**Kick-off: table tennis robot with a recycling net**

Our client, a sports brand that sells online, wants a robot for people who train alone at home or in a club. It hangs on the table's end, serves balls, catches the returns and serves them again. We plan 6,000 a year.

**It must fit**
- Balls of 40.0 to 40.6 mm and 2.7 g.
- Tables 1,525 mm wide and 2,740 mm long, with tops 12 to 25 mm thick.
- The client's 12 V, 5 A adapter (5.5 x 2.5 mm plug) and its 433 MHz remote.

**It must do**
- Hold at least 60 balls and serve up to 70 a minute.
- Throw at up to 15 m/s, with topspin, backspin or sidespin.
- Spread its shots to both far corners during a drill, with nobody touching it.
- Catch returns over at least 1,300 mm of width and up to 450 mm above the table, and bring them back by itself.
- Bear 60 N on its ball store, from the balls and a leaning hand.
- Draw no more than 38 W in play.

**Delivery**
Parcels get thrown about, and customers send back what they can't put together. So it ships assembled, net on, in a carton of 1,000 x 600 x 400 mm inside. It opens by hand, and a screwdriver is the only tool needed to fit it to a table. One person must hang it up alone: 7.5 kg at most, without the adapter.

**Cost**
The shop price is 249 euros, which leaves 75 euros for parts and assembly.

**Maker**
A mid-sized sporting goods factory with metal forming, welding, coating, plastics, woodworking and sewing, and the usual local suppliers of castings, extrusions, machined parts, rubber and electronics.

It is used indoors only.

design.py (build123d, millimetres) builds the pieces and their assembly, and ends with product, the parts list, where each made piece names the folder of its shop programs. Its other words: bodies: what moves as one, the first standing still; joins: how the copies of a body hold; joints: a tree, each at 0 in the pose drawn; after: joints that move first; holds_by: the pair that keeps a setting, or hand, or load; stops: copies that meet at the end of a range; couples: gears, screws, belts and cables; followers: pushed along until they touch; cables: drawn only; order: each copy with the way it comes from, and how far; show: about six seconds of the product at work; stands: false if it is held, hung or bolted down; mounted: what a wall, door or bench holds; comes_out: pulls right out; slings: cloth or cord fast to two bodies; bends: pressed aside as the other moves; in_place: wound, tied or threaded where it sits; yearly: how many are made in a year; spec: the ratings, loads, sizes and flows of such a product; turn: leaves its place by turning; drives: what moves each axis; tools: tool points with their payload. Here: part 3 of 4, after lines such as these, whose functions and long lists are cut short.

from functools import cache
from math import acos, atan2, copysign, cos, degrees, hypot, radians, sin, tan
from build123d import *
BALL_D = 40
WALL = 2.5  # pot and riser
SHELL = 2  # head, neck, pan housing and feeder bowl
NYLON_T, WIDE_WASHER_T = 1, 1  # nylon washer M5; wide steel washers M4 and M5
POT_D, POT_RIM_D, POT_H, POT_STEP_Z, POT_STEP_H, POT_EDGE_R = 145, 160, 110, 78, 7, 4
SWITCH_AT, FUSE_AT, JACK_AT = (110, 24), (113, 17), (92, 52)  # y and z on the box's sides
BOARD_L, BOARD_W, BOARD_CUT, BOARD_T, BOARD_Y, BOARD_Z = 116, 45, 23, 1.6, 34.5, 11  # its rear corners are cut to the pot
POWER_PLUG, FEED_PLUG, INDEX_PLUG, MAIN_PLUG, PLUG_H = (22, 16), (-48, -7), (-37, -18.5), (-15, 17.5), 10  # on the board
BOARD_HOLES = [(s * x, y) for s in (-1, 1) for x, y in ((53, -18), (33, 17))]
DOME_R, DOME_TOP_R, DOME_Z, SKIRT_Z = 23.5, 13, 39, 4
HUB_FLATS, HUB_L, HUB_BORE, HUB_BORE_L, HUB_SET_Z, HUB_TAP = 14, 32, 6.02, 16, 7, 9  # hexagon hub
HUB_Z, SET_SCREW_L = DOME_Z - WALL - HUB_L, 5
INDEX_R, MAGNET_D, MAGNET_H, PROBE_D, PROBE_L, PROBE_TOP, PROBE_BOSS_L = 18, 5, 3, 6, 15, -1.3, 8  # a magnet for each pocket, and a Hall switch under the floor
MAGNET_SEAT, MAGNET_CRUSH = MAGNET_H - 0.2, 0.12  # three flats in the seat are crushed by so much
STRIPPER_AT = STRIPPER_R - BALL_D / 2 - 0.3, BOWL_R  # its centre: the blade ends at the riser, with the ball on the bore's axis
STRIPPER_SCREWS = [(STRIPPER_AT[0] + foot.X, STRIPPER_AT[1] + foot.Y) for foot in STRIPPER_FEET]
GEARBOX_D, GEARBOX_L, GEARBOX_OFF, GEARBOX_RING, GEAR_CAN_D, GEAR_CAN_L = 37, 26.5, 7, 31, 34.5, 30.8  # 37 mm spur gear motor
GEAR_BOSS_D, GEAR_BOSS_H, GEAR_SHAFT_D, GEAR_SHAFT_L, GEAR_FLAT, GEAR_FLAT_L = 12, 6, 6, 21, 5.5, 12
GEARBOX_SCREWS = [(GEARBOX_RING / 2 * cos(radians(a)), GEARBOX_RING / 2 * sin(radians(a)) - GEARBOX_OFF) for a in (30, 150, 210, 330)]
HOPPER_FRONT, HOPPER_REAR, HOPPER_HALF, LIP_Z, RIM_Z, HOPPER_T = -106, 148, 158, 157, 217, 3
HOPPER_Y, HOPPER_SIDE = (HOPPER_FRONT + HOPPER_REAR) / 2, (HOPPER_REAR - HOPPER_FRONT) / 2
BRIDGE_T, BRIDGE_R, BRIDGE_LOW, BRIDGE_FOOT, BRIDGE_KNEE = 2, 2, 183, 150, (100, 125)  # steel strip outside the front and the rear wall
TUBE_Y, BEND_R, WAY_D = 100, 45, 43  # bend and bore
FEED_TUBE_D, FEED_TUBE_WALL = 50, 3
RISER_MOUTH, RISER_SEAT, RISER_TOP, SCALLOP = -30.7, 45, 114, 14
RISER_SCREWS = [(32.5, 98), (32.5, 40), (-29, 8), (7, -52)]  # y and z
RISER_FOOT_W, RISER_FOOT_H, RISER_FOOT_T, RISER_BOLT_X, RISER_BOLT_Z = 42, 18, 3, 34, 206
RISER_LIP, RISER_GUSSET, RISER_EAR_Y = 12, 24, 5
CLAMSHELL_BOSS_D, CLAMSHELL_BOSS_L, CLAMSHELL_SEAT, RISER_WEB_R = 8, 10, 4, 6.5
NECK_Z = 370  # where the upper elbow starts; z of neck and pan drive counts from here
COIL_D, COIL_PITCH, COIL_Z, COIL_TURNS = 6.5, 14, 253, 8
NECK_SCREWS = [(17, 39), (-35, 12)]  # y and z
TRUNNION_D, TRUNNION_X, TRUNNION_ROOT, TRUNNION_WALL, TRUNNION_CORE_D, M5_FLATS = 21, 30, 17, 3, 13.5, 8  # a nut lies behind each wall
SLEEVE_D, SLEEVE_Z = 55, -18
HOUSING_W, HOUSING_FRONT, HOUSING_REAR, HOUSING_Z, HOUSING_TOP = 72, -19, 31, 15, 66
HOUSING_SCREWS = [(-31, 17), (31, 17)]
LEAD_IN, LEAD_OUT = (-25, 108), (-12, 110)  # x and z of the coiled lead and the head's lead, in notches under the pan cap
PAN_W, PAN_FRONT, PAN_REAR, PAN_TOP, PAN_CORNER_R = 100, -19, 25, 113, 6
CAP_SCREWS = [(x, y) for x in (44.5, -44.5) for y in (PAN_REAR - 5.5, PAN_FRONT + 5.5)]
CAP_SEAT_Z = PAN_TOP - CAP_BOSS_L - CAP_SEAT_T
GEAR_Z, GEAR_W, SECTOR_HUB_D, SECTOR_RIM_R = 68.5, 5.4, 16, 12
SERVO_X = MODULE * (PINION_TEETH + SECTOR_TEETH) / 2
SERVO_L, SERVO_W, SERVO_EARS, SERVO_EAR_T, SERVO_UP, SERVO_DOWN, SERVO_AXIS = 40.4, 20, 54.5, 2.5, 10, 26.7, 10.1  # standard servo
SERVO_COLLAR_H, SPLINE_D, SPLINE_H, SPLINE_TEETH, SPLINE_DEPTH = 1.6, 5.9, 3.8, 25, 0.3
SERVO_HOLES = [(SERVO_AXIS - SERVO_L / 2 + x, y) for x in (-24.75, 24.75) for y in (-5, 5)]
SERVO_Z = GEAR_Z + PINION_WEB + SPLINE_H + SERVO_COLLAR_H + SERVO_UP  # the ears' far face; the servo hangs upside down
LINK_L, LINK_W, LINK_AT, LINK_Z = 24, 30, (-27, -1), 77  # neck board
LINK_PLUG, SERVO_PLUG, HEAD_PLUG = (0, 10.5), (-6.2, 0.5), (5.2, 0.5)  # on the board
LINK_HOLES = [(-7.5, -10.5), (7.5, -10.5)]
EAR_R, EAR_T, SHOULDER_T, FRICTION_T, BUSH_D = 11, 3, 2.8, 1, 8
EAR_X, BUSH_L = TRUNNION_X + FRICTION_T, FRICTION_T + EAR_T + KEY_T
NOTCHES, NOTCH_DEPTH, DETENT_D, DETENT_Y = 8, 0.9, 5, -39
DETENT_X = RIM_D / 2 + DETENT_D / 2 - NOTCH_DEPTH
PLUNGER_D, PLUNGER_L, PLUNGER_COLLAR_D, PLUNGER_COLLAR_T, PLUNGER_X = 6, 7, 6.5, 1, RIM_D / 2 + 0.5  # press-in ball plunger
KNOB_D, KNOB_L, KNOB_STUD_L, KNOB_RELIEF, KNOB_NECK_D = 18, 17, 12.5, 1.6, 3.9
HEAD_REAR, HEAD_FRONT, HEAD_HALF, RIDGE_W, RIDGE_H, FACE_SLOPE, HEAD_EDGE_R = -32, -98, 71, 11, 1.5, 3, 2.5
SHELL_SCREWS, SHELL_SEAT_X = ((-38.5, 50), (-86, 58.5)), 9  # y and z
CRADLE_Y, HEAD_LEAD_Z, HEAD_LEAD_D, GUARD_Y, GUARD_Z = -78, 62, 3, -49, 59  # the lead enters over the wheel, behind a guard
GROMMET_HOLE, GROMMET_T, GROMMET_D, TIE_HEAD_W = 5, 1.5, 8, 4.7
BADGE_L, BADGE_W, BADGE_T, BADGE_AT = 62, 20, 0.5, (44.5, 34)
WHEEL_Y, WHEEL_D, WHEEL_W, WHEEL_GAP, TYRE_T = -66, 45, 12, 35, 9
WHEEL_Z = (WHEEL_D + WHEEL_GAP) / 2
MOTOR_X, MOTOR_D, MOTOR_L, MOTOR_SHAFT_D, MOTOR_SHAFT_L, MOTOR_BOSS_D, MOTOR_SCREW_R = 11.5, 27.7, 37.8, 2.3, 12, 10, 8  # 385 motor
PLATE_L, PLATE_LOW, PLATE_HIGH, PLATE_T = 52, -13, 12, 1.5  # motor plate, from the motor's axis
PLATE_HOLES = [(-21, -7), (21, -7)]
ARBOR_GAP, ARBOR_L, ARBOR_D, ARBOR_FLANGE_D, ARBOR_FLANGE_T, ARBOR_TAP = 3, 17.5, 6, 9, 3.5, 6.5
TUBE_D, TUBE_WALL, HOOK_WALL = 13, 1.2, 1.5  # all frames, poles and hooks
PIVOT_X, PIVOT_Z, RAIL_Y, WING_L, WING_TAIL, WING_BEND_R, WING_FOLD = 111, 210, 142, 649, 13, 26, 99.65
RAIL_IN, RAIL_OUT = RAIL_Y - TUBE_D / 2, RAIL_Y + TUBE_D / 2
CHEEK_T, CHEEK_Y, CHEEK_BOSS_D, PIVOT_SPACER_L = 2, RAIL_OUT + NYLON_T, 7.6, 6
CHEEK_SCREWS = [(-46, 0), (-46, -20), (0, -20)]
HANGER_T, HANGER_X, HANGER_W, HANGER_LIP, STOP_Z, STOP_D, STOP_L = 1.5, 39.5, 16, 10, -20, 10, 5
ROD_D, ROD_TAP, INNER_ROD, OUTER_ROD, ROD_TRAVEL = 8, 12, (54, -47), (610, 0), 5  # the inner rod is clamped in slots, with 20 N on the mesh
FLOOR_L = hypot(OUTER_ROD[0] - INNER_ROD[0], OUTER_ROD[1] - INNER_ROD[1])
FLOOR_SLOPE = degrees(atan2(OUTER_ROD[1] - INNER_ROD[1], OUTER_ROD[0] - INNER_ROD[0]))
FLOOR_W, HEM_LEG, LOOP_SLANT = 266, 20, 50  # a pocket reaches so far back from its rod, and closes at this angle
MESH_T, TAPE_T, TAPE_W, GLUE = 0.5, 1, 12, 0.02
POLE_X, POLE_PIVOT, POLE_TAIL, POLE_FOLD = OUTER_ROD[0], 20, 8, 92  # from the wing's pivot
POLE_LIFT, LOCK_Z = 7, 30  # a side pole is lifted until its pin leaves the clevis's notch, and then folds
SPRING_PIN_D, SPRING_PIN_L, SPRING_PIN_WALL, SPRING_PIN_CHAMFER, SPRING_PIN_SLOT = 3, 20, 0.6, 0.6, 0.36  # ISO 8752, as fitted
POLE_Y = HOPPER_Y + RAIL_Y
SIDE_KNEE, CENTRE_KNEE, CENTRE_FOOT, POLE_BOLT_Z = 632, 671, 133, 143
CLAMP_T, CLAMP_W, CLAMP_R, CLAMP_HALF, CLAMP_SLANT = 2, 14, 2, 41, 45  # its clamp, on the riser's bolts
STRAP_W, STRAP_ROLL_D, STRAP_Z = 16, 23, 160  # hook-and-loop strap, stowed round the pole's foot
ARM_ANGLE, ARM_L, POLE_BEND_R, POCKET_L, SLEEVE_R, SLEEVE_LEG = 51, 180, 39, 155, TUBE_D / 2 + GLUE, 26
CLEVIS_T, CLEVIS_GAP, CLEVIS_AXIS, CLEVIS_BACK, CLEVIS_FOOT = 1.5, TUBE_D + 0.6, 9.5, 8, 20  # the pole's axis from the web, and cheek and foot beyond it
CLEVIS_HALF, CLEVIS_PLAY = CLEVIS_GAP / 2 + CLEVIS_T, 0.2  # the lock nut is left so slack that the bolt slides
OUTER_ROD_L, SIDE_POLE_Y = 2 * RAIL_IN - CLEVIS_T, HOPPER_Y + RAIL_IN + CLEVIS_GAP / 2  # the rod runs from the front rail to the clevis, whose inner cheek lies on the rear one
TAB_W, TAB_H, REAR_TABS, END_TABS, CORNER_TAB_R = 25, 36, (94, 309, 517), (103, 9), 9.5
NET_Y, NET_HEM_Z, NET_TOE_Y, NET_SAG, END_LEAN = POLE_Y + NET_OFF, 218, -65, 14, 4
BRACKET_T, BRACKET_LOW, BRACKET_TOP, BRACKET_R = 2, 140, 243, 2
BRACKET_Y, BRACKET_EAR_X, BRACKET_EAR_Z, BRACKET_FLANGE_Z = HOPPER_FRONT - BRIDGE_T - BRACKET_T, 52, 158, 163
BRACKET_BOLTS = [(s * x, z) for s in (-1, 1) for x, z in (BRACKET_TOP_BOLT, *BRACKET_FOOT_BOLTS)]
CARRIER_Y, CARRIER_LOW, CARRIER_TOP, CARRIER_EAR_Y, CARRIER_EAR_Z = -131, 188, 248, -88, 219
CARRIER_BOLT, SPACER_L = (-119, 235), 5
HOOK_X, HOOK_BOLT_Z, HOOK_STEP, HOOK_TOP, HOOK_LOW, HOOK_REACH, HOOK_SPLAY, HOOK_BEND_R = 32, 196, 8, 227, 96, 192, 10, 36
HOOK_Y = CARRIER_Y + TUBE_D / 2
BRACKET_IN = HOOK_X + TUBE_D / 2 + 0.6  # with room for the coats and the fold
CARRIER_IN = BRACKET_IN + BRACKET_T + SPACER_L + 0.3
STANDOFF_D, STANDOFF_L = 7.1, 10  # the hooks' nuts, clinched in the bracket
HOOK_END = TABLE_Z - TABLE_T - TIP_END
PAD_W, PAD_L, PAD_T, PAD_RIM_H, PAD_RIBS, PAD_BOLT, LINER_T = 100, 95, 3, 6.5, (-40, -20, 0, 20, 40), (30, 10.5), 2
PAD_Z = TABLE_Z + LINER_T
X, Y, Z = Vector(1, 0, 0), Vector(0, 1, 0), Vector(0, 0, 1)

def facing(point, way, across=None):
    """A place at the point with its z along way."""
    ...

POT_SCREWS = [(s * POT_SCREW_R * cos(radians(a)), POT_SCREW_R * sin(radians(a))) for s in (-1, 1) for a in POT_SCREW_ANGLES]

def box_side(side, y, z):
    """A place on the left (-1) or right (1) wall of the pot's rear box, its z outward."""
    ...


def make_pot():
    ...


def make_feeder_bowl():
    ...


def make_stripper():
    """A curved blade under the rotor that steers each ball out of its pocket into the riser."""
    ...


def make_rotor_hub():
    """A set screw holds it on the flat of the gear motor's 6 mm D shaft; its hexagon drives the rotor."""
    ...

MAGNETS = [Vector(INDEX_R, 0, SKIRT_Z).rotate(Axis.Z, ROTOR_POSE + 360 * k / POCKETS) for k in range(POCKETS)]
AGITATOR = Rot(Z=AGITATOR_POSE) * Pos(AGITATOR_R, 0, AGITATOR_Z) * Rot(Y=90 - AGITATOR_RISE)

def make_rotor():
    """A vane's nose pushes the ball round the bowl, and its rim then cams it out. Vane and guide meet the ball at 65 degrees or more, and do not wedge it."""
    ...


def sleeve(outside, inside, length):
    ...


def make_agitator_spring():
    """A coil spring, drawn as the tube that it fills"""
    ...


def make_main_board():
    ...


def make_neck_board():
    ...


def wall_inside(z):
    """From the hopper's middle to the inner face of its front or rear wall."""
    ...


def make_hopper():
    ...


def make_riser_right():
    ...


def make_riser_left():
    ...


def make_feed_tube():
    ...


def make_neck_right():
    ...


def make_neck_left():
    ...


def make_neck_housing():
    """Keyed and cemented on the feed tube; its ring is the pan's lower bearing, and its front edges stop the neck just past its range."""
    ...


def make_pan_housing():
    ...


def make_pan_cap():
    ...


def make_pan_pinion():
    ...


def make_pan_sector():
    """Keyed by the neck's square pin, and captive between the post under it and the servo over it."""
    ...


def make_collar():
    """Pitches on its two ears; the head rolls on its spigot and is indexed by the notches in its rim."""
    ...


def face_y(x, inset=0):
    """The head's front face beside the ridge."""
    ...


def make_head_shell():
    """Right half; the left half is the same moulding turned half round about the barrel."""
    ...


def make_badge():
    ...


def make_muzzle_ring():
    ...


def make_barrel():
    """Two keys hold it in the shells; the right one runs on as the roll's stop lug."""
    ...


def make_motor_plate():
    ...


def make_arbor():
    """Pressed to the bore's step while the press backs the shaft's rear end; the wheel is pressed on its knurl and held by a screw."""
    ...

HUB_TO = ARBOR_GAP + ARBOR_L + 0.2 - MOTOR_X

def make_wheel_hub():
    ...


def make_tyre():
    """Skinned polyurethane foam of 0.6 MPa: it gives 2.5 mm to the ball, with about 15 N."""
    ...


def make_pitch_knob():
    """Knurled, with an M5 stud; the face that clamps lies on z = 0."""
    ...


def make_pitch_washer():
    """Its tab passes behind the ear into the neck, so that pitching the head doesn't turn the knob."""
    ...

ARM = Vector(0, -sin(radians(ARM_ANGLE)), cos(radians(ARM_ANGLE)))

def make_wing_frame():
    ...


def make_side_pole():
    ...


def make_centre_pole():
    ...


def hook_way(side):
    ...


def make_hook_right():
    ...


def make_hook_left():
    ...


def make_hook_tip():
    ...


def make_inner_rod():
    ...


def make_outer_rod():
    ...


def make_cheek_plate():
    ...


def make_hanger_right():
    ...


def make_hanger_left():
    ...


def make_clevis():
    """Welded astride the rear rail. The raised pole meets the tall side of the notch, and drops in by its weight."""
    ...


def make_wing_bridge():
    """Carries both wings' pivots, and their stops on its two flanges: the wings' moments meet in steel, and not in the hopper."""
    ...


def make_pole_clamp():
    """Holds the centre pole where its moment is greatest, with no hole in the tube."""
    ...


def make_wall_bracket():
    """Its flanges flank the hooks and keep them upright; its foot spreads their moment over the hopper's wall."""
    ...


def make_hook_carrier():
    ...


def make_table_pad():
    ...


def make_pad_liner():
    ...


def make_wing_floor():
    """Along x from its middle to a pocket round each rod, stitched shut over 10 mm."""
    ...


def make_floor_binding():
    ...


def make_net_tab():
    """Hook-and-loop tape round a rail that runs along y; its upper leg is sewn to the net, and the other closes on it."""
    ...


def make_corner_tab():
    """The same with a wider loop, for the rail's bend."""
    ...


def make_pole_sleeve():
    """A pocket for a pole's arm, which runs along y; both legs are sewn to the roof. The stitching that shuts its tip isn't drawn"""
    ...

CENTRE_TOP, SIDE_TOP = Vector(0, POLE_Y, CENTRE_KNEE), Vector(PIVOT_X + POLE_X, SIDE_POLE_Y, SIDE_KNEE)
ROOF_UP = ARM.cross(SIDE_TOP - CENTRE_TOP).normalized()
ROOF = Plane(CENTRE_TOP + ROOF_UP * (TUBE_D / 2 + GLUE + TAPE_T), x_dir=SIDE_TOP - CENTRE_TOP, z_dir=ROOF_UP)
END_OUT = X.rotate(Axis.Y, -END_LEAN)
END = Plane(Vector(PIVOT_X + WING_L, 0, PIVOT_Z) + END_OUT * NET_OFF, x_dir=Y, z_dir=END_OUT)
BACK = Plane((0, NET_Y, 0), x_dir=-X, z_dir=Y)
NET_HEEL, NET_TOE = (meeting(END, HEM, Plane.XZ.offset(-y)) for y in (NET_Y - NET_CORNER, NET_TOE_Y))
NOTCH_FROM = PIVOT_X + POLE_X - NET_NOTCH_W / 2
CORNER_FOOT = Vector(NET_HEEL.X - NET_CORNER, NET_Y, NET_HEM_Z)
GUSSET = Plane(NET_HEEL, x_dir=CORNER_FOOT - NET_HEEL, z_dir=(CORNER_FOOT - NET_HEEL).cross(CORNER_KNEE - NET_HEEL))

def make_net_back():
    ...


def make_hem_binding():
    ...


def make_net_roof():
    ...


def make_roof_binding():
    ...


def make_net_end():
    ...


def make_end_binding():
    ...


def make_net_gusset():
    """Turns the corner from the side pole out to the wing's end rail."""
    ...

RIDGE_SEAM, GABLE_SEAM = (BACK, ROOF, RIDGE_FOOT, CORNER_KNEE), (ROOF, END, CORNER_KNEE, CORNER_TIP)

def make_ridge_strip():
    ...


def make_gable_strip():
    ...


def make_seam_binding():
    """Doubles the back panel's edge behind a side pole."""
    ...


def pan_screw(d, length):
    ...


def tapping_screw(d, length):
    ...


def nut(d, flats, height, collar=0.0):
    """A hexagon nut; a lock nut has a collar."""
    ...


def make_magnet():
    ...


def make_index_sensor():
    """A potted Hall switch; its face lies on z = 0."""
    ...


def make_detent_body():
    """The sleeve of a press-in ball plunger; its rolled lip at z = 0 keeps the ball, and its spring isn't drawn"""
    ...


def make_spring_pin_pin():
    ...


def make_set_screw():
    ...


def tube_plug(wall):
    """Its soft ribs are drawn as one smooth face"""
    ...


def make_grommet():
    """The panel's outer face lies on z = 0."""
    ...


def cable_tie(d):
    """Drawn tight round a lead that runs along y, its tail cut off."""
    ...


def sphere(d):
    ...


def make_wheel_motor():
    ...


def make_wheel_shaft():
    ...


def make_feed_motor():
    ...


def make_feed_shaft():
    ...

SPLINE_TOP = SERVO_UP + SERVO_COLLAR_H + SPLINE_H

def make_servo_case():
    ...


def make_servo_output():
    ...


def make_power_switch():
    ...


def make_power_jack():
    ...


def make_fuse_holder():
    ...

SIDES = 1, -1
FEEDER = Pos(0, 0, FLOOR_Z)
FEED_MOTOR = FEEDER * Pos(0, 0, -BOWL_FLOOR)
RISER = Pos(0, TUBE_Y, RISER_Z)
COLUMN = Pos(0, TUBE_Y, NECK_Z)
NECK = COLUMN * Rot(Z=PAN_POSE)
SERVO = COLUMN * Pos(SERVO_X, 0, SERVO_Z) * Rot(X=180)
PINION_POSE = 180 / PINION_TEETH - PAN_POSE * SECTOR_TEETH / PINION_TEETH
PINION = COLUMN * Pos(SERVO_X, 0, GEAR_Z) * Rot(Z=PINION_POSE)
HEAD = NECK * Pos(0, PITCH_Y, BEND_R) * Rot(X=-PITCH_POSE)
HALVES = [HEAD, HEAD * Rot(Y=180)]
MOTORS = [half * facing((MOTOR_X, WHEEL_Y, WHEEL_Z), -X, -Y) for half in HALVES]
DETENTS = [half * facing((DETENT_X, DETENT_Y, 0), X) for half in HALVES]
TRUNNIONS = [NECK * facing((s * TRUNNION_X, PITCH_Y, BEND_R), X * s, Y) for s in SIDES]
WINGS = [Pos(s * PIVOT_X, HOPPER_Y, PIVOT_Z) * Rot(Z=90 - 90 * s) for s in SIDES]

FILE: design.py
FLOORS = [wing * Pos(INNER_ROD[0], 0, INNER_ROD[1]) * Rot(Y=-FLOOR_SLOPE) for wing in WINGS]
SIDE_POLES = [Pos(s * (PIVOT_X + POLE_X), SIDE_POLE_Y, PIVOT_Z + POLE_PIVOT) for s in SIDES]
POLE_FEET = [facing((0, POLE_Y, CENTRE_FOOT), -Z), *[place * facing((0, 0, -POLE_TAIL), -Z) for place in SIDE_POLES]]
HOOKS = [Pos(s * HOOK_X, HOOK_Y, HOOK_BOLT_Z) for s in SIDES]
PAD = Pos(0, CARRIER_Y - BRACKET_T, PAD_Z)
KNEES = [CENTRE_TOP, SIDE_TOP, Vector(-SIDE_TOP.X, SIDE_TOP.Y, SIDE_TOP.Z)]
ROOF_FALL = ROOF_UP.cross(ARM)  # across the right roof, outward
CORNER_TAB = (NET_HEEL + CORNER_FOOT) / 2 + GUSSET.x_dir - GUSSET.y_dir * (NET_HEM_Z - PIVOT_Z) - GUSSET.z_dir * (CORNER_TAB_R + TAPE_T)
CLAMP = facing((0, HOPPER_REAR + BRIDGE_T, RISER_BOLT_Z), Y, X)
GROMMET = HEAD * facing((0, HEAD_REAR, HEAD_LEAD_Z), Y, Z)
FLOOR_BOLTS = [(s * RISER_BOLT_X, TUBE_Y + RISER_EAR_Y) for s in SIDES]


def on_rails(x, out, z, way=1):
    """Four places, on both rails of both wings, out from the hopper's middle; z points outward, or inward if way is -1."""
    return [wing * facing((x, s * out, z), Y * (s * way), X) for wing in WINGS for s in SIDES]


def in_hopper(x, z, side):
    """A washer's place on the inside of the hopper's front (-1) or rear (1) wall, facing inward."""
    return facing((x, HOPPER_Y + side * wall_inside(z - 6), z), -Y * side, X)


def on_side(side, point, way, across):
    """A place at the right (1), or its like at the left (-1)."""
    return facing(*[Vector(side * v.X, v.Y, v.Z) for v in (point, way, across)])


def both_sides(plane, thickness):
    """A flat piece on its plane at the right, and turned over at the left."""
    origin, across, up = (Vector(-v.X, v.Y, v.Z) for v in (plane.origin + plane.z_dir * thickness, plane.x_dir, plane.z_dir))
    return [plane.location, facing(origin, -up, across)]


def over_seam(first, second, start, end):
    """The places of a seam's strip at the right and at the left."""
    middles, ones, others = ([Vector(s * v.X, v.Y, v.Z) for s in SIDES] for v in ((start + end) / 2, first.z_dir, second.z_dir))
    return [facing(middle, one, other.cross(one)) for middle, one, other in zip(middles, ones, others)]


def at(place, *point):
    return [round(v, 3) for v in (place * Pos(*point)).position]


def along(place, *way):
    return [round(v, 6) for v in (place * Pos(*way)).position - place.position]


# The ball that waits behind the wheels, and the heap as it lies in the hopper; its lowest balls, which rotor and agitator keep moving, aren't drawn
NEXT_BALL = HEAD * Pos(0, WHEEL_Y + BALL_D, 0)
HEAP = [
    (-69.5, 103.5, 133.1), (69.5, 121.5, 135.2), (-105, 85, 137.4), (108, 109.5, 138.5), (106, -66.5, 138.7), (112.5, 62, 140.2), (-31.5, 18, 150.5), (-122, 119, 151),
    (39.5, 23.5, 153.4), (41, -19, 153.6), (0, -32, 156.9), (-130, 64, 160.7), (-130.5, -82.5, 160.9), (-131, 23.5, 161.7), (59.5, 62.5, 162.2), (131, 34, 162.2),
    (-131.5, -36, 162.4), (2, 36.5, 162.8), (132, 88.5, 163.1), (18, -70.5, 163.2), (-74.5, 37.5, 163.9), (-84, 124.5, 164.1), (-65.5, -9, 164.9), (-90.5, -82.5, 165),
    (134, -56, 165.5), (85.5, -11.5, 166.1), (-77.5, 83.5, 167), (68, -50, 168.3), (75.5, 100.5, 168.9), (-88.5, -42.5, 170.1), (-21.5, -63, 170.5), (80, 28, 170.7),
    (91.5, -82.5, 172.5), (140, -4, 173), (-40, 73, 176.6), (97, 67.5, 176.8), (-8, 1, 178.5), (140, 124.5, 178.8), (-98.5, 8.5, 179.8), (-123, 96, 183.9),
    (26.5, 59.5, 184.8), (-51.5, -40.5, 185.4), (52.5, 2.5, 185.5), (27, -38.5, 185.8), (-100.5, 57.5, 187.1), (-47.5, 19, 187.3), (-140, -6, 187.6), (113.5, -30, 188.2),
    (140, 60.5, 190.9), (-117.5, -60, 191.6), (103, 117.5, 192.6), (108, 9.5, 193.1), (140, -83, 194.6), (-140, 45, 194.6), (-63.5, 108.5, 195.1), (-65.5, -76.5, 196.1),
    (-11.5, 53, 196.8), (-11.5, -34.5, 196.9), (58.5, 79.5, 198.6), (1.5, -79.5, 198.9), (63.5, -74, 200.1), (57, 39.5, 201.5), (-63.5, 53, 202.2), (-81.5, -20, 202.6),
]

if __name__ == "__main__":
    shell, muzzle_badge, motor_plate, arbor, wheel_hub, tyre = make_head_shell(), make_badge(), make_motor_plate(), make_arbor(), make_wheel_hub(), make_tyre()
    wheel_motor, wheel_shaft, detent_body, detent_ball, ball = make_wheel_motor(), make_wheel_shaft(), make_detent_body(), sphere(DETENT_D), sphere(BALL_D)
    wing_frame, clevis, side_pole, cheek_plate, hanger_right, hanger_left = make_wing_frame(), make_clevis(), make_side_pole(), make_cheek_plate(), make_hanger_right(), make_hanger_left()
    inner_rod, outer_rod, wing_floor, floor_binding, hem_binding, hook_tip = make_inner_rod(), make_outer_rod(), make_wing_floor(), make_floor_binding(), make_hem_binding(), make_hook_tip()
    net_tab, pole_sleeve, net_roof, roof_binding, net_end, net_gusset, seam_binding = make_net_tab(), make_pole_sleeve(), make_net_roof(), make_roof_binding(), make_net_end(), make_net_gusset(), make_seam_binding()
    lock_nut_m4, lock_nut_m5, nut_m5, panel_nut = nut(4, 7, 3.2, 1.8), nut(5, M5_FLATS, 4.7, 1.5), nut(5, M5_FLATS, 4.7), nut(12, 14, 3)
    ridge_strip, gable_strip, thin_tie = make_ridge_strip(), make_gable_strip(), cable_tie(HEAD_LEAD_D)

    wing_bridge, pole_pin, magnet, corner_tab, end_binding = make_wing_bridge(), make_spring_pin_pin(), make_magnet(), make_corner_tab(), make_end_binding()
    nylon_washer, steel_washer, wide_washer = sleeve(10, 5.3, NYLON_T), sleeve(7, 3.2, 0.5), sleeve(12, 4.3, WIDE_WASHER_T)
    pivot_spacer, standoff = sleeve(10, 5.3, PIVOT_SPACER_L), sleeve(STANDOFF_D, 5, STANDOFF_L)
    stop_sleeve, carrier_spacer, plug, hook_plug = sleeve(STOP_D, 4.3, STOP_L), sleeve(10, 5.3, SPACER_L), tube_plug(TUBE_WALL), tube_plug(HOOK_WALL)
    assembly = Compound(children=[
        Pos(0, 0, 0) * make_pot(),  # Pot-1
        box_side(-1, *SWITCH_AT) * make_power_switch(),  # Power switch-1
        box_side(1, *JACK_AT) * make_power_jack(),  # Power jack-1
        box_side(1, *FUSE_AT) * make_fuse_holder(),  # Fuse holder-1
        *[box_side(1, *p) * Pos(0, 0, -WALL - 3) * panel_nut for p in (JACK_AT, FUSE_AT)],  # Panel nut
        Pos(0, BOARD_Y, BOARD_Z) * make_main_board(),  # Main board-1
        *[Pos(x, BOARD_Y + y, BOARD_Z + BOARD_T) * tapping_screw(2.9, 9.5) for x, y in BOARD_HOLES],  # Board screw
        FEEDER * make_feeder_bowl(),  # Feeder bowl-1
        FEED_MOTOR * make_feed_motor(),  # Feed motor-1
        FEED_MOTOR * make_feed_shaft(),  # Feed shaft-1
        *[FEEDER * Pos(x, y) * pan_screw(3, 5) for x, y in GEARBOX_SCREWS],  # Gearbox screw
        FEEDER * Pos(0, INDEX_R, PROBE_TOP) * make_index_sensor(),  # Index sensor-1
        FEEDER * Pos(*STRIPPER_AT) * make_stripper(),  # Stripper-1
        *[FEED_MOTOR * facing((x, y, 0), -Z) * tapping_screw(2.9, 9.5) for x, y in STRIPPER_SCREWS],  # Stripper screw
        FEEDER * Pos(0, 0, HUB_Z) * make_rotor_hub(),  # Rotor hub-1
        FEEDER * facing((0, GEAR_FLAT - GEAR_SHAFT_D / 2 + SET_SCREW_L, HUB_Z + HUB_SET_Z), Y) * make_set_screw(),  # Set screw-1
        FEEDER * make_rotor(),  # Rotor-1
        *[FEEDER * Pos(p + Z * (MAGNET_SEAT - MAGNET_H)) * magnet for p in MAGNETS],  # Index magnet
        FEEDER * Pos(0, 0, DOME_Z) * pan_screw(3, 10),  # Rotor screw-1
        FEEDER * AGITATOR * make_agitator_spring(),  # Agitator spring-1
        Pos(0, 0, 0) * make_hopper(),  # Hopper-1
        *[Pos(x, y, POT_H + HOPPER_T) * tapping_screw(2.9, 16) for x, y in POT_SCREWS],  # Pot screw
        *[Pos(0, HOPPER_Y + s * (HOPPER_SIDE + BRIDGE_T)) * Rot(Z=90 - 90 * s) * wing_bridge for s in SIDES],  # Wing bridge
        RISER * make_riser_right(),  # Riser right-1
        RISER * make_riser_left(),  # Riser left-1
        *[RISER * facing((CLAMSHELL_SEAT, y, z), X) * tapping_screw(2.9, 13) for y, z in RISER_SCREWS],  # Riser screw
        *[CLAMP * Pos(s * RISER_BOLT_X, 0, CLAMP_T) * pan_screw(4, 16) for s in SIDES],  # Clamp bolt
        *[facing((s * RISER_BOLT_X, HOPPER_Y + wall_inside(RISER_BOLT_Z) - RISER_FOOT_T, RISER_BOLT_Z), -Y, X) * lock_nut_m4 for s in SIDES],  # Riser nut
        *[facing((x, y, POT_H), -Z) * pan_screw(4, 12) for x, y in FLOOR_BOLTS],  # Riser bolt
        *[Pos(x, y, POT_H + HOPPER_T + RISER_FOOT_T) * lock_nut_m4 for x, y in FLOOR_BOLTS],  # Riser nut
        RISER * Pos(0, 0, RISER_SEAT) * make_feed_tube(),  # Feed tube-1
        COLUMN * make_neck_housing(),  # Neck housing-1
        NECK * make_neck_right(),  # Neck right-1
        NECK * make_neck_left(),  # Neck left-1
        *[NECK * facing((CLAMSHELL_SEAT, y, z), X) * tapping_screw(2.9, 13) for y, z in NECK_SCREWS],  # Neck screw
        *[place * facing((0, 0, -TRUNNION_WALL), -Z, Y) * nut_m5 for place in TRUNNIONS],  # Pitch nut
        COLUMN * make_pan_housing(),  # Pan housing-1
        *[COLUMN * Pos(x, y, HOUSING_TOP + SHELL) * tapping_screw(2.9, 13) for x, y in HOUSING_SCREWS],  # Housing screw
        NECK * Pos(0, 0, GEAR_Z) * make_pan_sector(),  # Pan sector-1
        SERVO * make_servo_case(),  # Servo case-1
        SERVO * Rot(Z=-PINION_POSE) * make_servo_output(),  # Servo output-1
        PINION * make_pan_pinion(),  # Pan pinion-1
        PINION * Rot(X=180) * pan_screw(3, 6),  # Pinion screw-1
        *[COLUMN * Pos(SERVO_X + x, y, SERVO_Z) * tapping_screw(3.5, 13) for x, y in SERVO_HOLES],  # Servo screw
        COLUMN * Pos(*LINK_AT, LINK_Z) * make_neck_board(),  # Neck board-1
        *[COLUMN * Pos(*LINK_AT) * Pos(x, y, LINK_Z + BOARD_T) * tapping_screw(2.9, 9.5) for x, y in LINK_HOLES],  # Board screw
        COLUMN * Pos(LEAD_IN[0], PAN_REAR - SHELL - TIE_HEAD_W / 2 - 0.2, LEAD_IN[1]) * cable_tie(COIL_D),  # Coil tie-1
        COLUMN * Pos(LEAD_OUT[0], PAN_REAR - SHELL - TIE_HEAD_W / 2 - 0.2, LEAD_OUT[1]) * thin_tie,  # Lead tie-1
        COLUMN * Pos(0, 0, PAN_TOP) * make_pan_cap(),  # Pan cap-1
        *[COLUMN * facing((x, y, CAP_SEAT_Z), -Z) * tapping_screw(2.9, 13) for x, y in CAP_SCREWS],  # Cap screw
        HEAD * make_collar(),  # Collar-1
        TRUNNIONS[0] * sleeve(TRUNNION_D, 5.3, FRICTION_T),  # Friction washer-1
        TRUNNIONS[0] * Pos(0, 0, FRICTION_T + EAR_T) * make_pitch_washer(),  # Pitch washer-1
        TRUNNIONS[0] * Pos(0, 0, BUSH_L) * make_pitch_knob(),  # Pitch knob-1
        TRUNNIONS[1] * sleeve(BUSH_D, 5.3, BUSH_L),  # Pitch bush-1
        TRUNNIONS[1] * Pos(0, 0, BUSH_L) * pan_screw(5, 12),  # Pitch screw-1
        *[half * shell for half in HALVES],  # Head shell
        *[half * facing((BADGE_AT[0], face_y(BADGE_AT[0]), BADGE_AT[1]), -Y.rotate(Axis.Z, FACE_SLOPE), X.rotate(Axis.Z, FACE_SLOPE)) * muzzle_badge for half in HALVES],  # Badge
        *[half * facing((SHELL_SEAT_X, y, -z), X) * tapping_screw(2.9, 19) for half in HALVES for y, z in SHELL_SCREWS],  # Shell screw
        GROMMET * make_grommet(),  # Grommet-1
        GROMMET * Pos(0, 0, -2 * GROMMET_T - TIE_HEAD_W / 2) * Rot(Z=90) * Rot(X=90) * thin_tie,  # Lead tie-2
        HEAD * make_barrel(),  # Barrel-1
        HEAD * make_muzzle_ring(),  # Muzzle ring-1
        *[place * detent_ball for place in DETENTS],  # Detent ball
        *[place * Pos(0, 0, PLUNGER_X - DETENT_X) * detent_body for place in DETENTS],  # Detent body
        *[place * wheel_motor for place in MOTORS],  # Wheel motor
        *[place * wheel_shaft for place in MOTORS],  # Wheel shaft
        *[place * motor_plate for place in MOTORS],  # Motor plate
        *[place * Pos(s * MOTOR_SCREW_R, 0, PLATE_T) * pan_screw(2.5, 4) for place in MOTORS for s in SIDES],  # Motor screw
        *[place * Pos(x, y, PLATE_T) * tapping_screw(2.9, 9.5) for place in MOTORS for x, y in PLATE_HOLES],  # Plate screw
        *[place * Pos(0, 0, ARBOR_GAP) * arbor for place in MOTORS],  # Arbor
        *[place * Pos(0, 0, MOTOR_X) * wheel_hub for place in MOTORS],  # Wheel hub
        *[place * Pos(0, 0, MOTOR_X) * tyre for place in MOTORS],  # Tyre
        *[place * Pos(0, 0, MOTOR_X + HUB_TO) * steel_washer for place in MOTORS],  # Wheel washer
        *[place * Pos(0, 0, MOTOR_X + HUB_TO + 0.5) * pan_screw(3, 6) for place in MOTORS],  # Wheel screw
        Pos(0, BRACKET_Y) * Rot(Z=180) * make_wall_bracket(),  # Wall bracket-1
        *[facing((x, BRACKET_Y, z), -Y) * pan_screw(4, 16) for x, z in BRACKET_BOLTS],  # Bracket bolt
        *[in_hopper(x, z, -1) * wide_washer for x, z in BRACKET_BOLTS],  # Bracket washer
        *[in_hopper(x, z, -1) * Pos(0, 0, WIDE_WASHER_T) * lock_nut_m4 for x, z in BRACKET_BOLTS],  # Bracket nut
        Pos(0, CARRIER_Y) * make_hook_carrier(),  # Hook carrier-1
        *[facing((s * (CARRIER_IN + BRACKET_T), *CARRIER_BOLT), X * s) * pan_screw(5, 16) for s in SIDES],  # Carrier bolt
        *[facing((s * CARRIER_IN, *CARRIER_BOLT), -X * s) * carrier_spacer for s in SIDES],  # Carrier spacer
        *[facing((s * BRACKET_IN, *CARRIER_BOLT), -X * s) * lock_nut_m5 for s in SIDES],  # Carrier nut
        HOOKS[0] * make_hook_right(),  # Hook right-1
        HOOKS[1] * make_hook_left(),  # Hook left-1
        *[place * Pos(hook_way(s) * HOOK_REACH + Z * (HOOK_END - HOOK_BOLT_Z)) * hook_tip for place, s in zip(HOOKS, SIDES)],  # Hook tip
        *[place * facing((0, -TUBE_D / 2 - BRACKET_T, 0), -Y) * pan_screw(5, 20) for place in HOOKS],  # Hook bolt
        *[place * facing((0, TUBE_D / 2 + STANDOFF_L, 0), -Y) * standoff for place in HOOKS],  # Hook nut
        PAD * make_table_pad(),  # Table pad-1
        PAD * Pos(0, 0, -LINER_T) * make_pad_liner(),  # Pad liner-1
        *[PAD * facing((s * PAD_BOLT[0], -PAD_T - 0.25, PAD_BOLT[1]), -Y) * pan_screw(4, 12) for s in SIDES],  # Pad bolt
        *[PAD * facing((s * PAD_BOLT[0], BRACKET_T, PAD_BOLT[1]), Y, X) * lock_nut_m4 for s in SIDES],  # Pad nut
        *[wing * wing_frame for wing in WINGS],  # Wing frame
        *[wing * Pos(0, -RAIL_OUT) * hanger_right for wing in WINGS],  # Hanger right
        *[wing * Pos(0, RAIL_OUT) * hanger_left for wing in WINGS],  # Hanger left
        *[place * pan_screw(4, 20) for place in on_rails(HANGER_X, RAIL_OUT + HANGER_T, 0)],  # Hanger bolt
        *[place * lock_nut_m4 for place in on_rails(HANGER_X, RAIL_IN, 0, -1)],  # Hanger nut
        *[place * pan_screw(4, 12) for place in on_rails(HANGER_X, RAIL_OUT + HANGER_T, STOP_Z)],  # Stop bolt
        *[place * stop_sleeve for place in on_rails(HANGER_X, RAIL_OUT, STOP_Z, -1)],  # Stop sleeve
        *[place * lock_nut_m4 for place in on_rails(HANGER_X, RAIL_OUT - STOP_L, STOP_Z, -1)],  # Stop nut
        *[place * Rot(X=90) * inner_rod for place in FLOORS],  # Inner rod
        *[Pos(0, OUTER_ROD_L / 2 - RAIL_IN) * place * Pos(FLOOR_L, 0) * Rot(X=90) * outer_rod for place in FLOORS],  # Outer rod
        *[place * pan_screw(4, 10) for place in on_rails(INNER_ROD[0], RAIL_OUT + HANGER_T, INNER_ROD[1])],  # Inner rod screw
        *[place * facing((0, HOPPER_Y - RAIL_OUT - SIDE_POLE_Y, -POLE_PIVOT), -Y) * pan_screw(4, 20) for place in SIDE_POLES],  # Front rod screw
        *[place * facing((0, CLEVIS_HALF, -POLE_PIVOT), Y) * pan_screw(4, 25) for place in SIDE_POLES],  # Rear rod screw
        *[place * Pos(FLOOR_L / 2, 0, ROD_D / 2) * wing_floor for place in FLOORS],  # Wing floor
        *[place * Pos(FLOOR_L / 2, s * (FLOOR_W - TAPE_W) / 2, ROD_D / 2 + MESH_T) * floor_binding for place in FLOORS for s in SIDES],  # Floor binding
        *[wing * Pos(0, s * CHEEK_Y + (s > 0) * CHEEK_T) * Rot(X=90) * cheek_plate for wing in WINGS for s in SIDES],  # Cheek plate
        *[place * tapping_screw(3.5, 16) for x, z in CHEEK_SCREWS for place in on_rails(x, CHEEK_Y + CHEEK_T, z)],  # Cheek screw
        *[place * pan_screw(5, 35) for place in on_rails(0, CHEEK_Y + CHEEK_T, 0)],  # Pivot bolt
        *[place * nylon_washer for place in on_rails(0, RAIL_OUT, 0)],  # Pivot washer
        *[place * pivot_spacer for place in on_rails(0, RAIL_IN, 0, -1)],  # Pivot spacer
        *[place * lock_nut_m5 for place in on_rails(0, wall_inside(PIVOT_Z - 4), 0, -1)],  # Pivot nut
        *[place * Pos(s * CLEVIS_AXIS, 0) * Rot(Z=90 * s) * clevis for place, s in zip(SIDE_POLES, SIDES)],  # Clevis
        *[place * side_pole for place in SIDE_POLES],  # Side pole
        *[place * facing((0, SPRING_PIN_L / 2, LOCK_Z), Y, Z) * pole_pin for place in SIDE_POLES],  # Pole pin
        *[place * facing((0, -CLEVIS_HALF - CLEVIS_PLAY, 0), -Y) * pan_screw(5, 25) for place in SIDE_POLES],  # Clevis bolt
        *[place * facing((0, CLEVIS_HALF + CLEVIS_PLAY, 0), Y) * lock_nut_m5 for place in SIDE_POLES],  # Clevis nut
        Pos(0, POLE_Y, CENTRE_FOOT) * make_centre_pole(),  # Centre pole-1
        in_hopper(0, POLE_BOLT_Z, 1) * sleeve(15, 5.3, WIDE_WASHER_T),  # Pole washer-1
        in_hopper(0, POLE_BOLT_Z, 1) * Pos(0, 0, WIDE_WASHER_T) * pan_screw(5, 35),  # Pole bolt-1
        facing((0, POLE_Y + TUBE_D / 2, POLE_BOLT_Z), Y) * lock_nut_m5,  # Pole nut-1
        CLAMP * make_pole_clamp(),  # Pole clamp-1
        Pos(0, POLE_Y, STRAP_Z) * sleeve(STRAP_ROLL_D, TUBE_D + 2 * GLUE, STRAP_W),  # Wing strap-1
        *[on_side(s, knee + ARM * (ARM_L - POCKET_L / 2), ROOF_UP, ROOF_FALL * way) * pole_sleeve for s, knee, way in ((1, CENTRE_TOP, -1), (1, SIDE_TOP, 1), (-1, SIDE_TOP, 1))],  # Pole sleeve
        *[facing(knee + ARM * ARM_L, ARM) * plug for knee in KNEES],  # Pole tip plug
        *[place * plug for place in POLE_FEET],  # Pole foot plug
        *[place * Pos(0, 0, HOOK_TOP - HOOK_BOLT_Z) * hook_plug for place in HOOKS],  # Hook plug
        *[wing * facing((-WING_TAIL, s * RAIL_Y, 0), -X) * plug for wing in WINGS for s in SIDES],  # Wing plug
        *[on_side(s, Vector(PIVOT_X + x, POLE_Y + TAPE_T / 2, PIVOT_Z), Y, -Z) * net_tab for s in SIDES for x in REAR_TABS],  # Net tab
        *[on_side(s, Vector(PIVOT_X + WING_L, HOPPER_Y + y, PIVOT_Z) + END_OUT * TAPE_T / 2, END_OUT, -END.y_dir) * net_tab for s in SIDES for y in END_TABS],  # Net tab
        *[on_side(s, CORNER_TAB, GUSSET.z_dir, -GUSSET.y_dir) * corner_tab for s in SIDES],  # Corner tab
        BACK.location * make_net_back(),  # Net back-1
        *[BACK.location * Pos(-s * NOTCH_FROM / 2, NET_HEM_Z + TAPE_W / 2, MESH_T) * hem_binding for s in SIDES],  # Hem binding
        *[place * net_roof for place in both_sides(ROOF, MESH_T)],  # Net roof
        *[place * roof_binding for place in both_sides(ROOF.offset(MESH_T), TAPE_T)],  # Roof binding
        *[place * net_end for place in both_sides(END, MESH_T)],  # Net end
        *[place * end_binding for place in both_sides(END.offset(MESH_T), TAPE_T)],  # End binding
        *[place * net_gusset for place in both_sides(GUSSET, MESH_T)],  # Net gusset
        *[place * seam_binding for place in both_sides(BACK.offset(MESH_T), TAPE_T)],  # Seam binding
        *[place * ridge_strip for place in over_seam(*RIDGE_SEAM)],  # Ridge strip
        *[place * gable_strip for place in over_seam(*GABLE_SEAM)],  # Gable strip
        *[Pos(*p) * ball for p in HEAP],  # Ball
        NEXT_BALL * ball,  # Ball
    ])


# ---------------------------------------------------------------- product
def copies(name, *numbers):
    return [f"{name}-{k}" for k in numbers]


def every(name, count):
    return copies(name, *range(1, count + 1))


def put(names, way, travel):
    return {"put": [names] if isinstance(names, str) else names, "from": list(way), "travel": travel}


def made(material, finish, *names, **more):
    return {name: {"folder": name.lower().replace(" ", "_"), "material": material, "finish": finish, **more} for name in names}


def bought(what, *names, **more):
    return {name: {"bought": what, **more} for name in names}


def tapped(d, pitch, start, end, male=False):
    return {"male": male, "d": d, "pitch": pitch, "from": list(start), "to": list(end)}


def rod_threads(half):
    return [tapped(4, 0.7, Z * (s * half), Z * (s * (half - ROD_TAP))) for s in SIDES]


def head_steps(k):
    """One half of the head, with its motor, wheel and detent."""
    inward, n = along(MOTORS[k - 1], 0, 0, 1), (2 * k - 1, 2 * k)
    return [
        {"group": f"wheel {k}", "steps": [{"put": [f"Wheel hub-{k}"]}, put(f"Tyre-{k}", inward, 20)]},
        {"group": f"half head {k}", "steps": [
            {"put": [f"Head shell-{k}"]},
            put(f"Badge-{k}", along(HEAD, 0, -1, 0), 10),
            {"group": f"launcher {k}", "steps": [{"put": [f"Wheel motor-{k}", f"Wheel shaft-{k}"]}, put(f"Motor plate-{k}", inward, 20), put(copies("Motor screw", *n), inward, 20), put(f"Arbor-{k}", inward, 20)]},
            put(f"@launcher {k}", inward, 60), put(copies("Plate screw", *n), inward, 25),
            put(f"@wheel {k}", inward, 25), put(f"Wheel washer-{k}", inward, 10), put(f"Wheel screw-{k}", inward, 15),
            put([f"Detent body-{k}", f"Detent ball-{k}"], inward, 40)]}]


def rail_steps(k, name, travel, way=1, first=0):
    """The copies on the two rails of wing k, each from its own side."""
    return [put(f"{name}-{first + 2 * k - 1 + i}", along(WINGS[k - 1], 0, s * way, 0), travel) for i, s in enumerate(SIDES)]


def wing_steps(k):
    wing, side = WINGS[k - 1], SIDES[k - 1]
    return [
        {"group": f"floor {k}", "steps": [{"put": [f"Wing floor-{k}"]}, put(copies("Floor binding", 2 * k - 1, 2 * k), Z, 10), put([f"Inner rod-{k}", f"Outer rod-{k}"], Y, 300)]},
        {"group": f"pole {k}", "steps": [{"put": [f"Side pole-{k}"]}, put(f"Pole foot plug-{k + 1}", -Z, 10), put(f"Pole pin-{k}", Y, 25)]},
        {"group": f"wing {k}", "steps": [
            {"put": [f"Wing frame-{k}"]}, put(f"Clevis-{k}", Z, 40), put(copies("Wing plug", 2 * k - 1, 2 * k), -X * side, 10), put(f"@floor {k}", -Z, 30), put(f"Front rod screw-{k}", -Y, 25), put(f"Rear rod screw-{k}", Y, 30),
            put(f"Hanger right-{k}", along(wing, 0, -1, 0), 20), put(f"Hanger left-{k}", along(wing, 0, 1, 0), 20),
            *rail_steps(k, "Hanger bolt", 25), *rail_steps(k, "Hanger nut", 10, -1), *rail_steps(k, "Inner rod screw", 15),
            *rail_steps(k, "Stop bolt", 20), *rail_steps(k, "Stop sleeve", 20, -1), *rail_steps(k, "Stop nut", 10, -1),
            put(f"@pole {k}", Z, 55), put(f"Clevis bolt-{k}", -Y, 30), put(f"Clevis nut-{k}", Y, 15)]},
        put(f"@wing {k}", Z, 80), put(copies("Pivot spacer", 2 * k - 1, 2 * k), Z, 20), *rail_steps(k, "Pivot washer", 10), *rail_steps(k, "Cheek plate", 10),
        *[step for first in (0, 4, 8) for step in rail_steps(k, "Cheek screw", 20, first=first)], *rail_steps(k, "Pivot bolt", 40), *rail_steps(k, "Pivot nut", 15, -1)]


def wing_tabs(k):
    """Each tab of wing k, with the panel that it is sewn to."""
    rear, end = copies("Net tab", 3 * k - 2, 3 * k - 1, 3 * k), copies("Net tab", 5 + 2 * k, 6 + 2 * k)
    return {**dict.fromkeys(rear, "Net back-1"), **dict.fromkeys(end, f"Net end-{k}"), f"Corner tab-{k}": f"Net gusset-{k}"}


def wing_body(k):
    single = "Wing frame", "Hanger right", "Hanger left", "Inner rod", "Outer rod", "Front rod screw", "Rear rod screw", "Wing floor", "Clevis"
    paired = "Hanger bolt", "Hanger nut", "Stop bolt", "Stop sleeve", "Stop nut", "Inner rod screw", "Floor binding", "Wing plug"
    return [f"{name}-{k}" for name in single] + [copy for name in paired for copy in copies(name, 2 * k - 1, 2 * k)] + list(wing_tabs(k))


def pole_body(k):
    return [*[f"{name}-{k}" for name in ("Side pole", "Pole pin", "Clevis bolt", "Clevis nut")], *[f"{name}-{k + 1}" for name in ("Pole sleeve", "Pole tip plug", "Pole foot plug")]]


def pushed_aside(k):
    """The slack mesh, and what meets it as wing k and its pole are folded."""
    roof = [(f"{name}-{k}", copy) for name in ("Net roof", "Roof binding", "Ridge strip") for copy in wing_body(k) if "tab" not in copy]
    return roof + [(cloth, copy) for cloth in ("Net back-1", f"Ridge strip-{k}") for copy in pole_body(k)[:4]]


def lead(d, finish, start, stations, end):
    """A cable through (body, point) stations that leaves along start and arrives along end; a station may add its own direction."""
    points = [Vector(station[1]) for station in stations]
    ways = [Vector(start), *[(b - a).normalized() + (c - b).normalized() for a, b, c in zip(points, points[1:], points[2:])], Vector(end)]
    return {"d": d, "finish": finish, "through": [[s[0], list(p), list((Vector(s[2]) if len(s) > 2 else way).normalized())] for s, p, way in zip(stations, points, ways)]}


def fixed(*points):
    return [("frame", p) for p in points]


def on(body, place, *points):
    return [(body, at(place, *p)) for p in points]


def board_plug(plug, dx=0):
    return plug[0] + dx, BOARD_Y + plug[1], BOARD_Z + BOARD_T + PLUG_H


def link_plug(plug, dx=0):
    return LINK_AT[0] + plug[0] + dx, LINK_AT[1] + plug[1], LINK_Z + BOARD_T + PLUG_H - 2


def coil(steps=8):
    """The lead's turns round the feed tube; the last rides on the neck housing's sleeve."""
    for k in range(steps * COIL_TURNS - steps // 2 + 2):
        angle, z = 180 + 360 * k / steps, min(COIL_Z + COIL_PITCH * k / steps, NECK_Z + SLEEVE_Z + 4)
        radius = (FEED_TUBE_D if z < NECK_Z + SLEEVE_Z - COIL_D else SLEEVE_D) / 2 + COIL_D / 2 + 0.3
        yield "frame", Vector(0, TUBE_Y, z) + X.rotate(Axis.Z, angle) * radius, Y.rotate(Axis.Z, angle) + Z * (COIL_PITCH / 6.283 / radius)


JACK_TAGS = [at(box_side(1, *JACK_AT), x, 0, -18.5) for x in (-3.5, 3.5)]
FUSE_TAGS = [at(box_side(1, *FUSE_AT), x, 0, -28.5) for x in (-3.5, 3.5)]
SWITCH_TAGS = [at(box_side(-1, *SWITCH_AT), x, 0, -17.1) for x in (-3.5, 3.5)]
FEED_TAGS = [at(FEED_MOTOR, x, -1.5 - GEARBOX_OFF, -GEARBOX_L - GEAR_CAN_L - 3.5) for x in (-11, 11)]
RED, DARK, WHITE = "red plastic", "black rubber", "#e8e8ee plastic"
BARREL_WAY, PITCH_WAY = along(HEAD, 0, -1, 0), along(NECK, 1, 0, 0)

HEAD_SPLIT = 0, HEAD_REAR - 8, HEAD_LEAD_Z
MOTOR_TAG_X = MOTOR_X + MOTOR_L + 3

# Rails and leads
#   12 V, 5 A   outside adapter > jack > 4 A fuse > rocker switch (the stop: it cuts every drive) > main board J1 > Q1, which blocks a reversed supply
#   5 V, 2 A    step-down converter U2 on the main board, 0.9 A of the 12 V: controller, 433 MHz receiver, index sensor and pan servo
#   feed motor, 12 V, limited to 0.6 A      H-bridge U3 with shunt > J2 > two wires, 240 long so that the feeder lifts out plugged in
#   wheel motors, 12 V, limited to 1.65 A   H-bridges U5 and U6 with shunts > J3 > coiled lead > neck board > head lead; the least plug bears 2 A
#   pan servo and its own potentiometer     5 V and a pulse from U1 > J3 > coiled lead > neck board > servo lead
#   index sensor, one pulse a ball          J5 > U1, which swings the head between two shots
#   U1 reads the three shunts: it switches off a stalled wheel, and reverses a feeder that stalls or misses its pulse, stopping after three tries
CABLES = [
    lead(1.8, RED, -X, fixed(JACK_TAGS[0], (1, 92, 40), (-4, 94, 22), (-8, 103, 13.5), FUSE_TAGS[0]), X + Y),
    lead(1.8, RED, -X, fixed(FUSE_TAGS[1], SWITCH_TAGS[0]), -X),
    lead(1.8, RED, X, fixed(SWITCH_TAGS[1], (0, 100, 30), (13, 72, 33), (19.5, 56, 31), board_plug(POWER_PLUG, -2)), -Z),
    lead(1.8, DARK, -X, fixed(JACK_TAGS[1], (1, 84, 55), (13, 65, 46), (23.5, 53, 34), board_plug(POWER_PLUG, 2)), -Z),
    *[lead(1.5, colour, Z, fixed(board_plug(FEED_PLUG, dx), (-49 + dx, 18, 33), (-52 + dx, -10, 24), (-36, -44 + dx, 14), (0, -56 + dx, 10), (34 - dx, -44, 9), (32 - dx, -26, 9), turn, tag), Y)
      for colour, dx, turn, tag in ((RED, -1.25, (13, -18, 6.7), FEED_TAGS[1]), (DARK, 1.25, (-6, -24, 6.7), FEED_TAGS[0]))],
    lead(2.5, DARK, Z, fixed(board_plug(INDEX_PLUG), (-38, 6, 36), (-36, -28, 40), (0, -46, 40), (36, -26, 40), (34, 8, 40), (12, 19, 40), at(FEEDER, 0, INDEX_R, PROBE_TOP - PROBE_L)), Z),
    lead(COIL_D, WHITE, Z, [*fixed(board_plug(MAIN_PLUG), (-14, 72, 45), (-15, 99, 51), (-19, 122, 78), (-19, 124, 115), (-18, 128, 175)), ("frame", (-17, 129, 224), Z), ("frame", (-25, 120.5, 247)), *coil(),
                            ("frame", (0, TUBE_Y + 31.5, NECK_Z + SLEEVE_Z + 4), -X), ("frame", at(COLUMN, -20, 35, 8), Z), ("frame", at(COLUMN, -20, 47, 87), Z),
                            ("frame", at(COLUMN, LEAD_IN[0], PAN_REAR + 1, LEAD_IN[1]), -Y), ("frame", at(COLUMN, LEAD_IN[0], 17, LEAD_IN[1]))], -Y),
    *[lead(1.5, WHITE, -Y, on("frame", COLUMN, (LEAD_IN[0] + 0.7 * k, 17, LEAD_IN[1]), (LINK_AT[0] + 2 * k, 10.5, 102), link_plug(LINK_PLUG, 2.5 * k)), -Z) for k in range(-3, 4)],  # its seven cores
    *[lead(1.2, colour, X, on("frame", COLUMN, (SERVO_X + SERVO_AXIS, 0, SERVO_Z + SERVO_DOWN - 5 - k), (41, 6, 107 - k), (33, 14, 105 - k), (-5, 14, 100 - k), (-26 + k, 5, 97 - k), link_plug(SERVO_PLUG, 1.5 * k)), -Z)
      for colour, k in (("orange plastic", -1.3), (RED, 0), (DARK, 1.3))],
    lead(HEAD_LEAD_D, "#8c8c8c plastic", Z, [  # to the head, with a slack loop for pan, pitch and roll
        *on("frame", COLUMN, link_plug(HEAD_PLUG), (-18, 1, 103)), *[("frame", at(COLUMN, LEAD_OUT[0], y, LEAD_OUT[1]), Y) for y in (14, PAN_REAR + 1)],
        *on("frame", COLUMN, (-6, 38, 101), (10, 36, 66), (25, 35, 20), (36, 35, -6), (48, 36, -13), (55, 18, 2)),
        *on("collar", HEAD, (55, 26, 0)), *on("head", HEAD, (48, -8, 42), (18, -10, HEAD_LEAD_Z - 1), (0, HEAD_REAR + 8, HEAD_LEAD_Z), (0, HEAD_REAR + 2, HEAD_LEAD_Z), HEAD_SPLIT)], BARREL_WAY),
    *[lead(1.2, colour, BARREL_WAY, on("head", HEAD, HEAD_SPLIT, (6, -45, HEAD_LEAD_Z + s), (28, -45.5, 57 + s), (45, -47, 50 + s), (MOTOR_TAG_X + 1, -50, 44 + s), *reach), BARREL_WAY)
      for colour, s, reach in ((RED, -1, [(MOTOR_TAG_X, WHEEL_Y + 10.4, WHEEL_Z)]), (DARK, 1, [(MOTOR_TAG_X + 0.5, WHEEL_Y, WHEEL_Z + 7), (MOTOR_TAG_X, WHEEL_Y - 7.6, WHEEL_Z)]))],
    *[lead(1.2, colour, BARREL_WAY, on("head", HEAD, HEAD_SPLIT, (-6, -45, HEAD_LEAD_Z + s), (-22, -47, 53 + s), (-31, -49 + s, 28), (-35, -50 + s, 0), (-43, -50 + s, -21), (-MOTOR_TAG_X, -50.5 + s, -33), *reach), BARREL_WAY)
      for colour, s, reach in ((RED, 1, [(-MOTOR_TAG_X, WHEEL_Y + 10.4, -WHEEL_Z)]), (DARK, -1, [(-MOTOR_TAG_X - 1, WHEEL_Y, 7 - WHEEL_Z), (-MOTOR_TAG_X, WHEEL_Y - 7.6, -WHEEL_Z)]))],
]


BLACK, GREY, POWDER, MESH = "#161616 plastic", "#2c2d30 plastic", "#141414 paint", "#050505 clear"
WHEEL_MOTOR, FEED_GEAR_MOTOR = "small brushed DC motor 385, 12 V, 9500 rpm", "gear motor 37 mm, 12 V, 20 rpm, 0.9 N m"
PAN_SERVO = "hobby servo standard 55 g, metal gears, 1 N m"
PAIR, WHEELS, HANDS = (1, 2), ("upper", "lower"), ("right", "left")
PLUNGER = "press-in ball plunger 6 x 7 with collar, ball 5, stroke 1.6, 7 to 12 N"
SLEEVES = {"Pole sleeve-1": "Net roof-1", "Pole sleeve-2": "Net roof-1", "Pole sleeve-3": "Net roof-2"}
POLES = "Centre pole-1", *every("Side pole", 2)
SERVED = f"Ball-{len(HEAP) + 1}"

product = {
    "name": "Table tennis robot with recycling net",
    "yearly": 6000,
    "pieces": {
        **made("ABS", BLACK, "Pot", "Hopper", "Feeder bowl", "Riser right", "Riser left", "Neck housing", "Neck right", "Neck left", "Pan housing", "Pan cap", "Barrel", "Wheel hub"),
        **made("ABS", GREY, "Head shell", "Muzzle ring"),
        **made("acetal (POM)", "white plastic", "Rotor", "Stripper", "Pan sector"),
        **made("PA6-GF30", BLACK, "Pan pinion", "Collar", "Table pad"),
        **made("PVC", BLACK, "Feed tube"),
        **made("PC", "#8f1d22 plastic", "Badge"),
        **made("rubber NR", "black rubber", "Hook tip", "Pad liner"),
        **made("foam", "black rubber", "Tyre"),
        **made("mild steel S235", POWDER, "Wing frame", "Side pole", "Centre pole"),
        **made("structural steel S355", POWDER, "Hook right", "Hook left"),
        **made("mild steel S235", "zinc steel", "Inner rod", threads=rod_threads(RAIL_OUT)),
        **made("mild steel S235", "zinc steel", "Outer rod", threads=rod_threads(OUTER_ROD_L / 2)),
        **made("steel DC01", POWDER, "Cheek plate", "Hanger right", "Hanger left", "Clevis", "Wall bracket", "Hook carrier", "Wing bridge", "Pole clamp"),
        **made("galvanised steel DX51D", "zinc steel", "Motor plate", "Pitch washer"),
        **made("aluminium 6061-T6", "aluminium", "Rotor hub", threads=[tapped(3, 0.5, Z * HUB_L, Z * (HUB_L - HUB_TAP)), tapped(4, 0.7, (0, HUB_FLATS / 2, HUB_SET_Z), (0, HUB_BORE / 2, HUB_SET_Z))]),
        **made("brass C360", "brass", "Arbor", threads=[tapped(3, 0.5, Z * ARBOR_L, Z * (ARBOR_L - ARBOR_TAP))]),
        **made("brass C360", "brass", "Pitch knob", threads=[tapped(5, 0.8, Z * -KNOB_RELIEF, Z * -KNOB_STUD_L, True)]),
        **made("stainless steel 304", "stainless steel", "Agitator spring", flexible=True),
        **made("fabric", MESH, "Net back", "Net roof", "Net end", "Net gusset", "Ridge strip", "Gable strip", "Wing floor"),
        **made("fabric", "black fabric", "Hem binding", "Roof binding", "Seam binding", "End binding", "Floor binding", "Net tab", "Corner tab", "Pole sleeve"),
        **made("FR4", "green", "Main board", "Neck board"),
        **bought(WHEEL_MOTOR, "Wheel motor", material="steel", finish="zinc steel", grams=75.2, threads=[tapped(2.5, 0.45, X * (s * MOTOR_SCREW_R), (s * MOTOR_SCREW_R, 0, -3)) for s in SIDES]),
        **bought(WHEEL_MOTOR, "Wheel shaft", material="steel", finish="steel", grams=0.48),
        **bought(FEED_GEAR_MOTOR, "Feed motor", material="steel", finish="zinc steel", grams=163, threads=[tapped(3, 0.5, (x, y, 0), (x, y, -3)) for x, y in GEARBOX_SCREWS]),
        **bought(FEED_GEAR_MOTOR, "Feed shaft", material="steel", finish="steel", grams=7),
        **bought(PAN_SERVO, "Servo case", material="pa6, glass-filled", finish="black plastic", grams=53.8),
        **bought(PAN_SERVO, "Servo output", material="brass", finish="brass", grams=1.2, threads=[tapped(3, 0.5, Z * SPLINE_TOP, Z * (SPLINE_TOP - SPLINE_H - 1))]),
        **bought("SWITCH rocker", "Power switch", finish="red plastic"),
        **bought("DC power jack for a 5.5 x 2.5 plug, M12 x 1, 12 V 5 A", "Power jack", material="pa6, glass-filled", finish="black plastic", grams=2.6, threads=[tapped(12, 1, Z * -14, Z * 0, True)]),
        **bought("panel fuse holder M12 with fuse 5 x 20, 4 A slow", "Fuse holder", material="bakelite", finish="black plastic", grams=6, threads=[tapped(12, 1, Z * -10, Z * 0, True)]),
        **bought("panel nut M12 x 1, 14 across flats", "Panel nut", material="brass", finish="nickel", grams=1.5, threads=[tapped(12, 1, Z * 0, Z * 3)]),
        **bought("table tennis ball 40 mm", "Ball", material="ABS", finish="#ffa21f plastic", grams=2.7, prop=True),
        **bought(PLUNGER, "Detent body", material="stainless steel", finish="stainless steel", grams=0.6),
        **bought(PLUNGER, "Detent ball", material="hardened steel", finish="steel", grams=0.5),
        **bought("Hall switch 5 V, open collector, potted in a 6 x 15 barrel, with lead and plug", "Index sensor", material="ABS", finish="black plastic", grams=0.6),
        **bought("MAGNET 5x3", "Index magnet"),
        **bought("slotted spring pin ISO 8752 3 x 20, heavy duty, 6.32 kN", "Pole pin", material="spring steel", finish="oiled spring steel", grams=0.662, flexible=True),
        **bought("hook-and-loop strap 16 x 200", "Wing strap", material="fabric", finish="black fabric", grams=2),
        **bought("NYLON M5", "Pivot washer"),
        **bought("wide washer ISO 7093 M4, 12 x 1", "Bracket washer", material="steel", finish="zinc steel", grams=0.77),
        **bought("wide washer M5, 15 x 1", "Pole washer", material="steel", finish="zinc steel", grams=1.2),
        **bought("ISO4026 M4x5", "Set screw"),
        **bought("tube end plug for tube 13 x 1.2", "Pole tip plug", "Pole foot plug", "Wing plug", material="LDPE", finish="black plastic", grams=0.4),
        **bought("tube end plug for tube 13 x 1.5", "Hook plug", material="LDPE", finish="black plastic", grams=0.4),
        **bought("rubber washer 21 x 5.3 x 1, NBR 80 Shore A", "Friction washer", material="rubber NBR", finish="black rubber", grams=0.4),
        **bought("rubber grommet for a 5 mm hole, 5 x 3, 1.5 mm panel", "Grommet", material="rubber", finish="black rubber", grams=0.19, flexible=True),
        **bought("nylon cable tie 2.5 wide, 80 N, drawn round a 6.5 mm lead", "Coil tie", material="pa66", finish="natural white nylon", grams=0.15),
        **bought("nylon cable tie 2.5 wide, 80 N, drawn round a 3 mm lead", "Lead tie", material="pa66", finish="natural white nylon", grams=0.12),
        **bought("ISO7089 M3", "Wheel washer"),
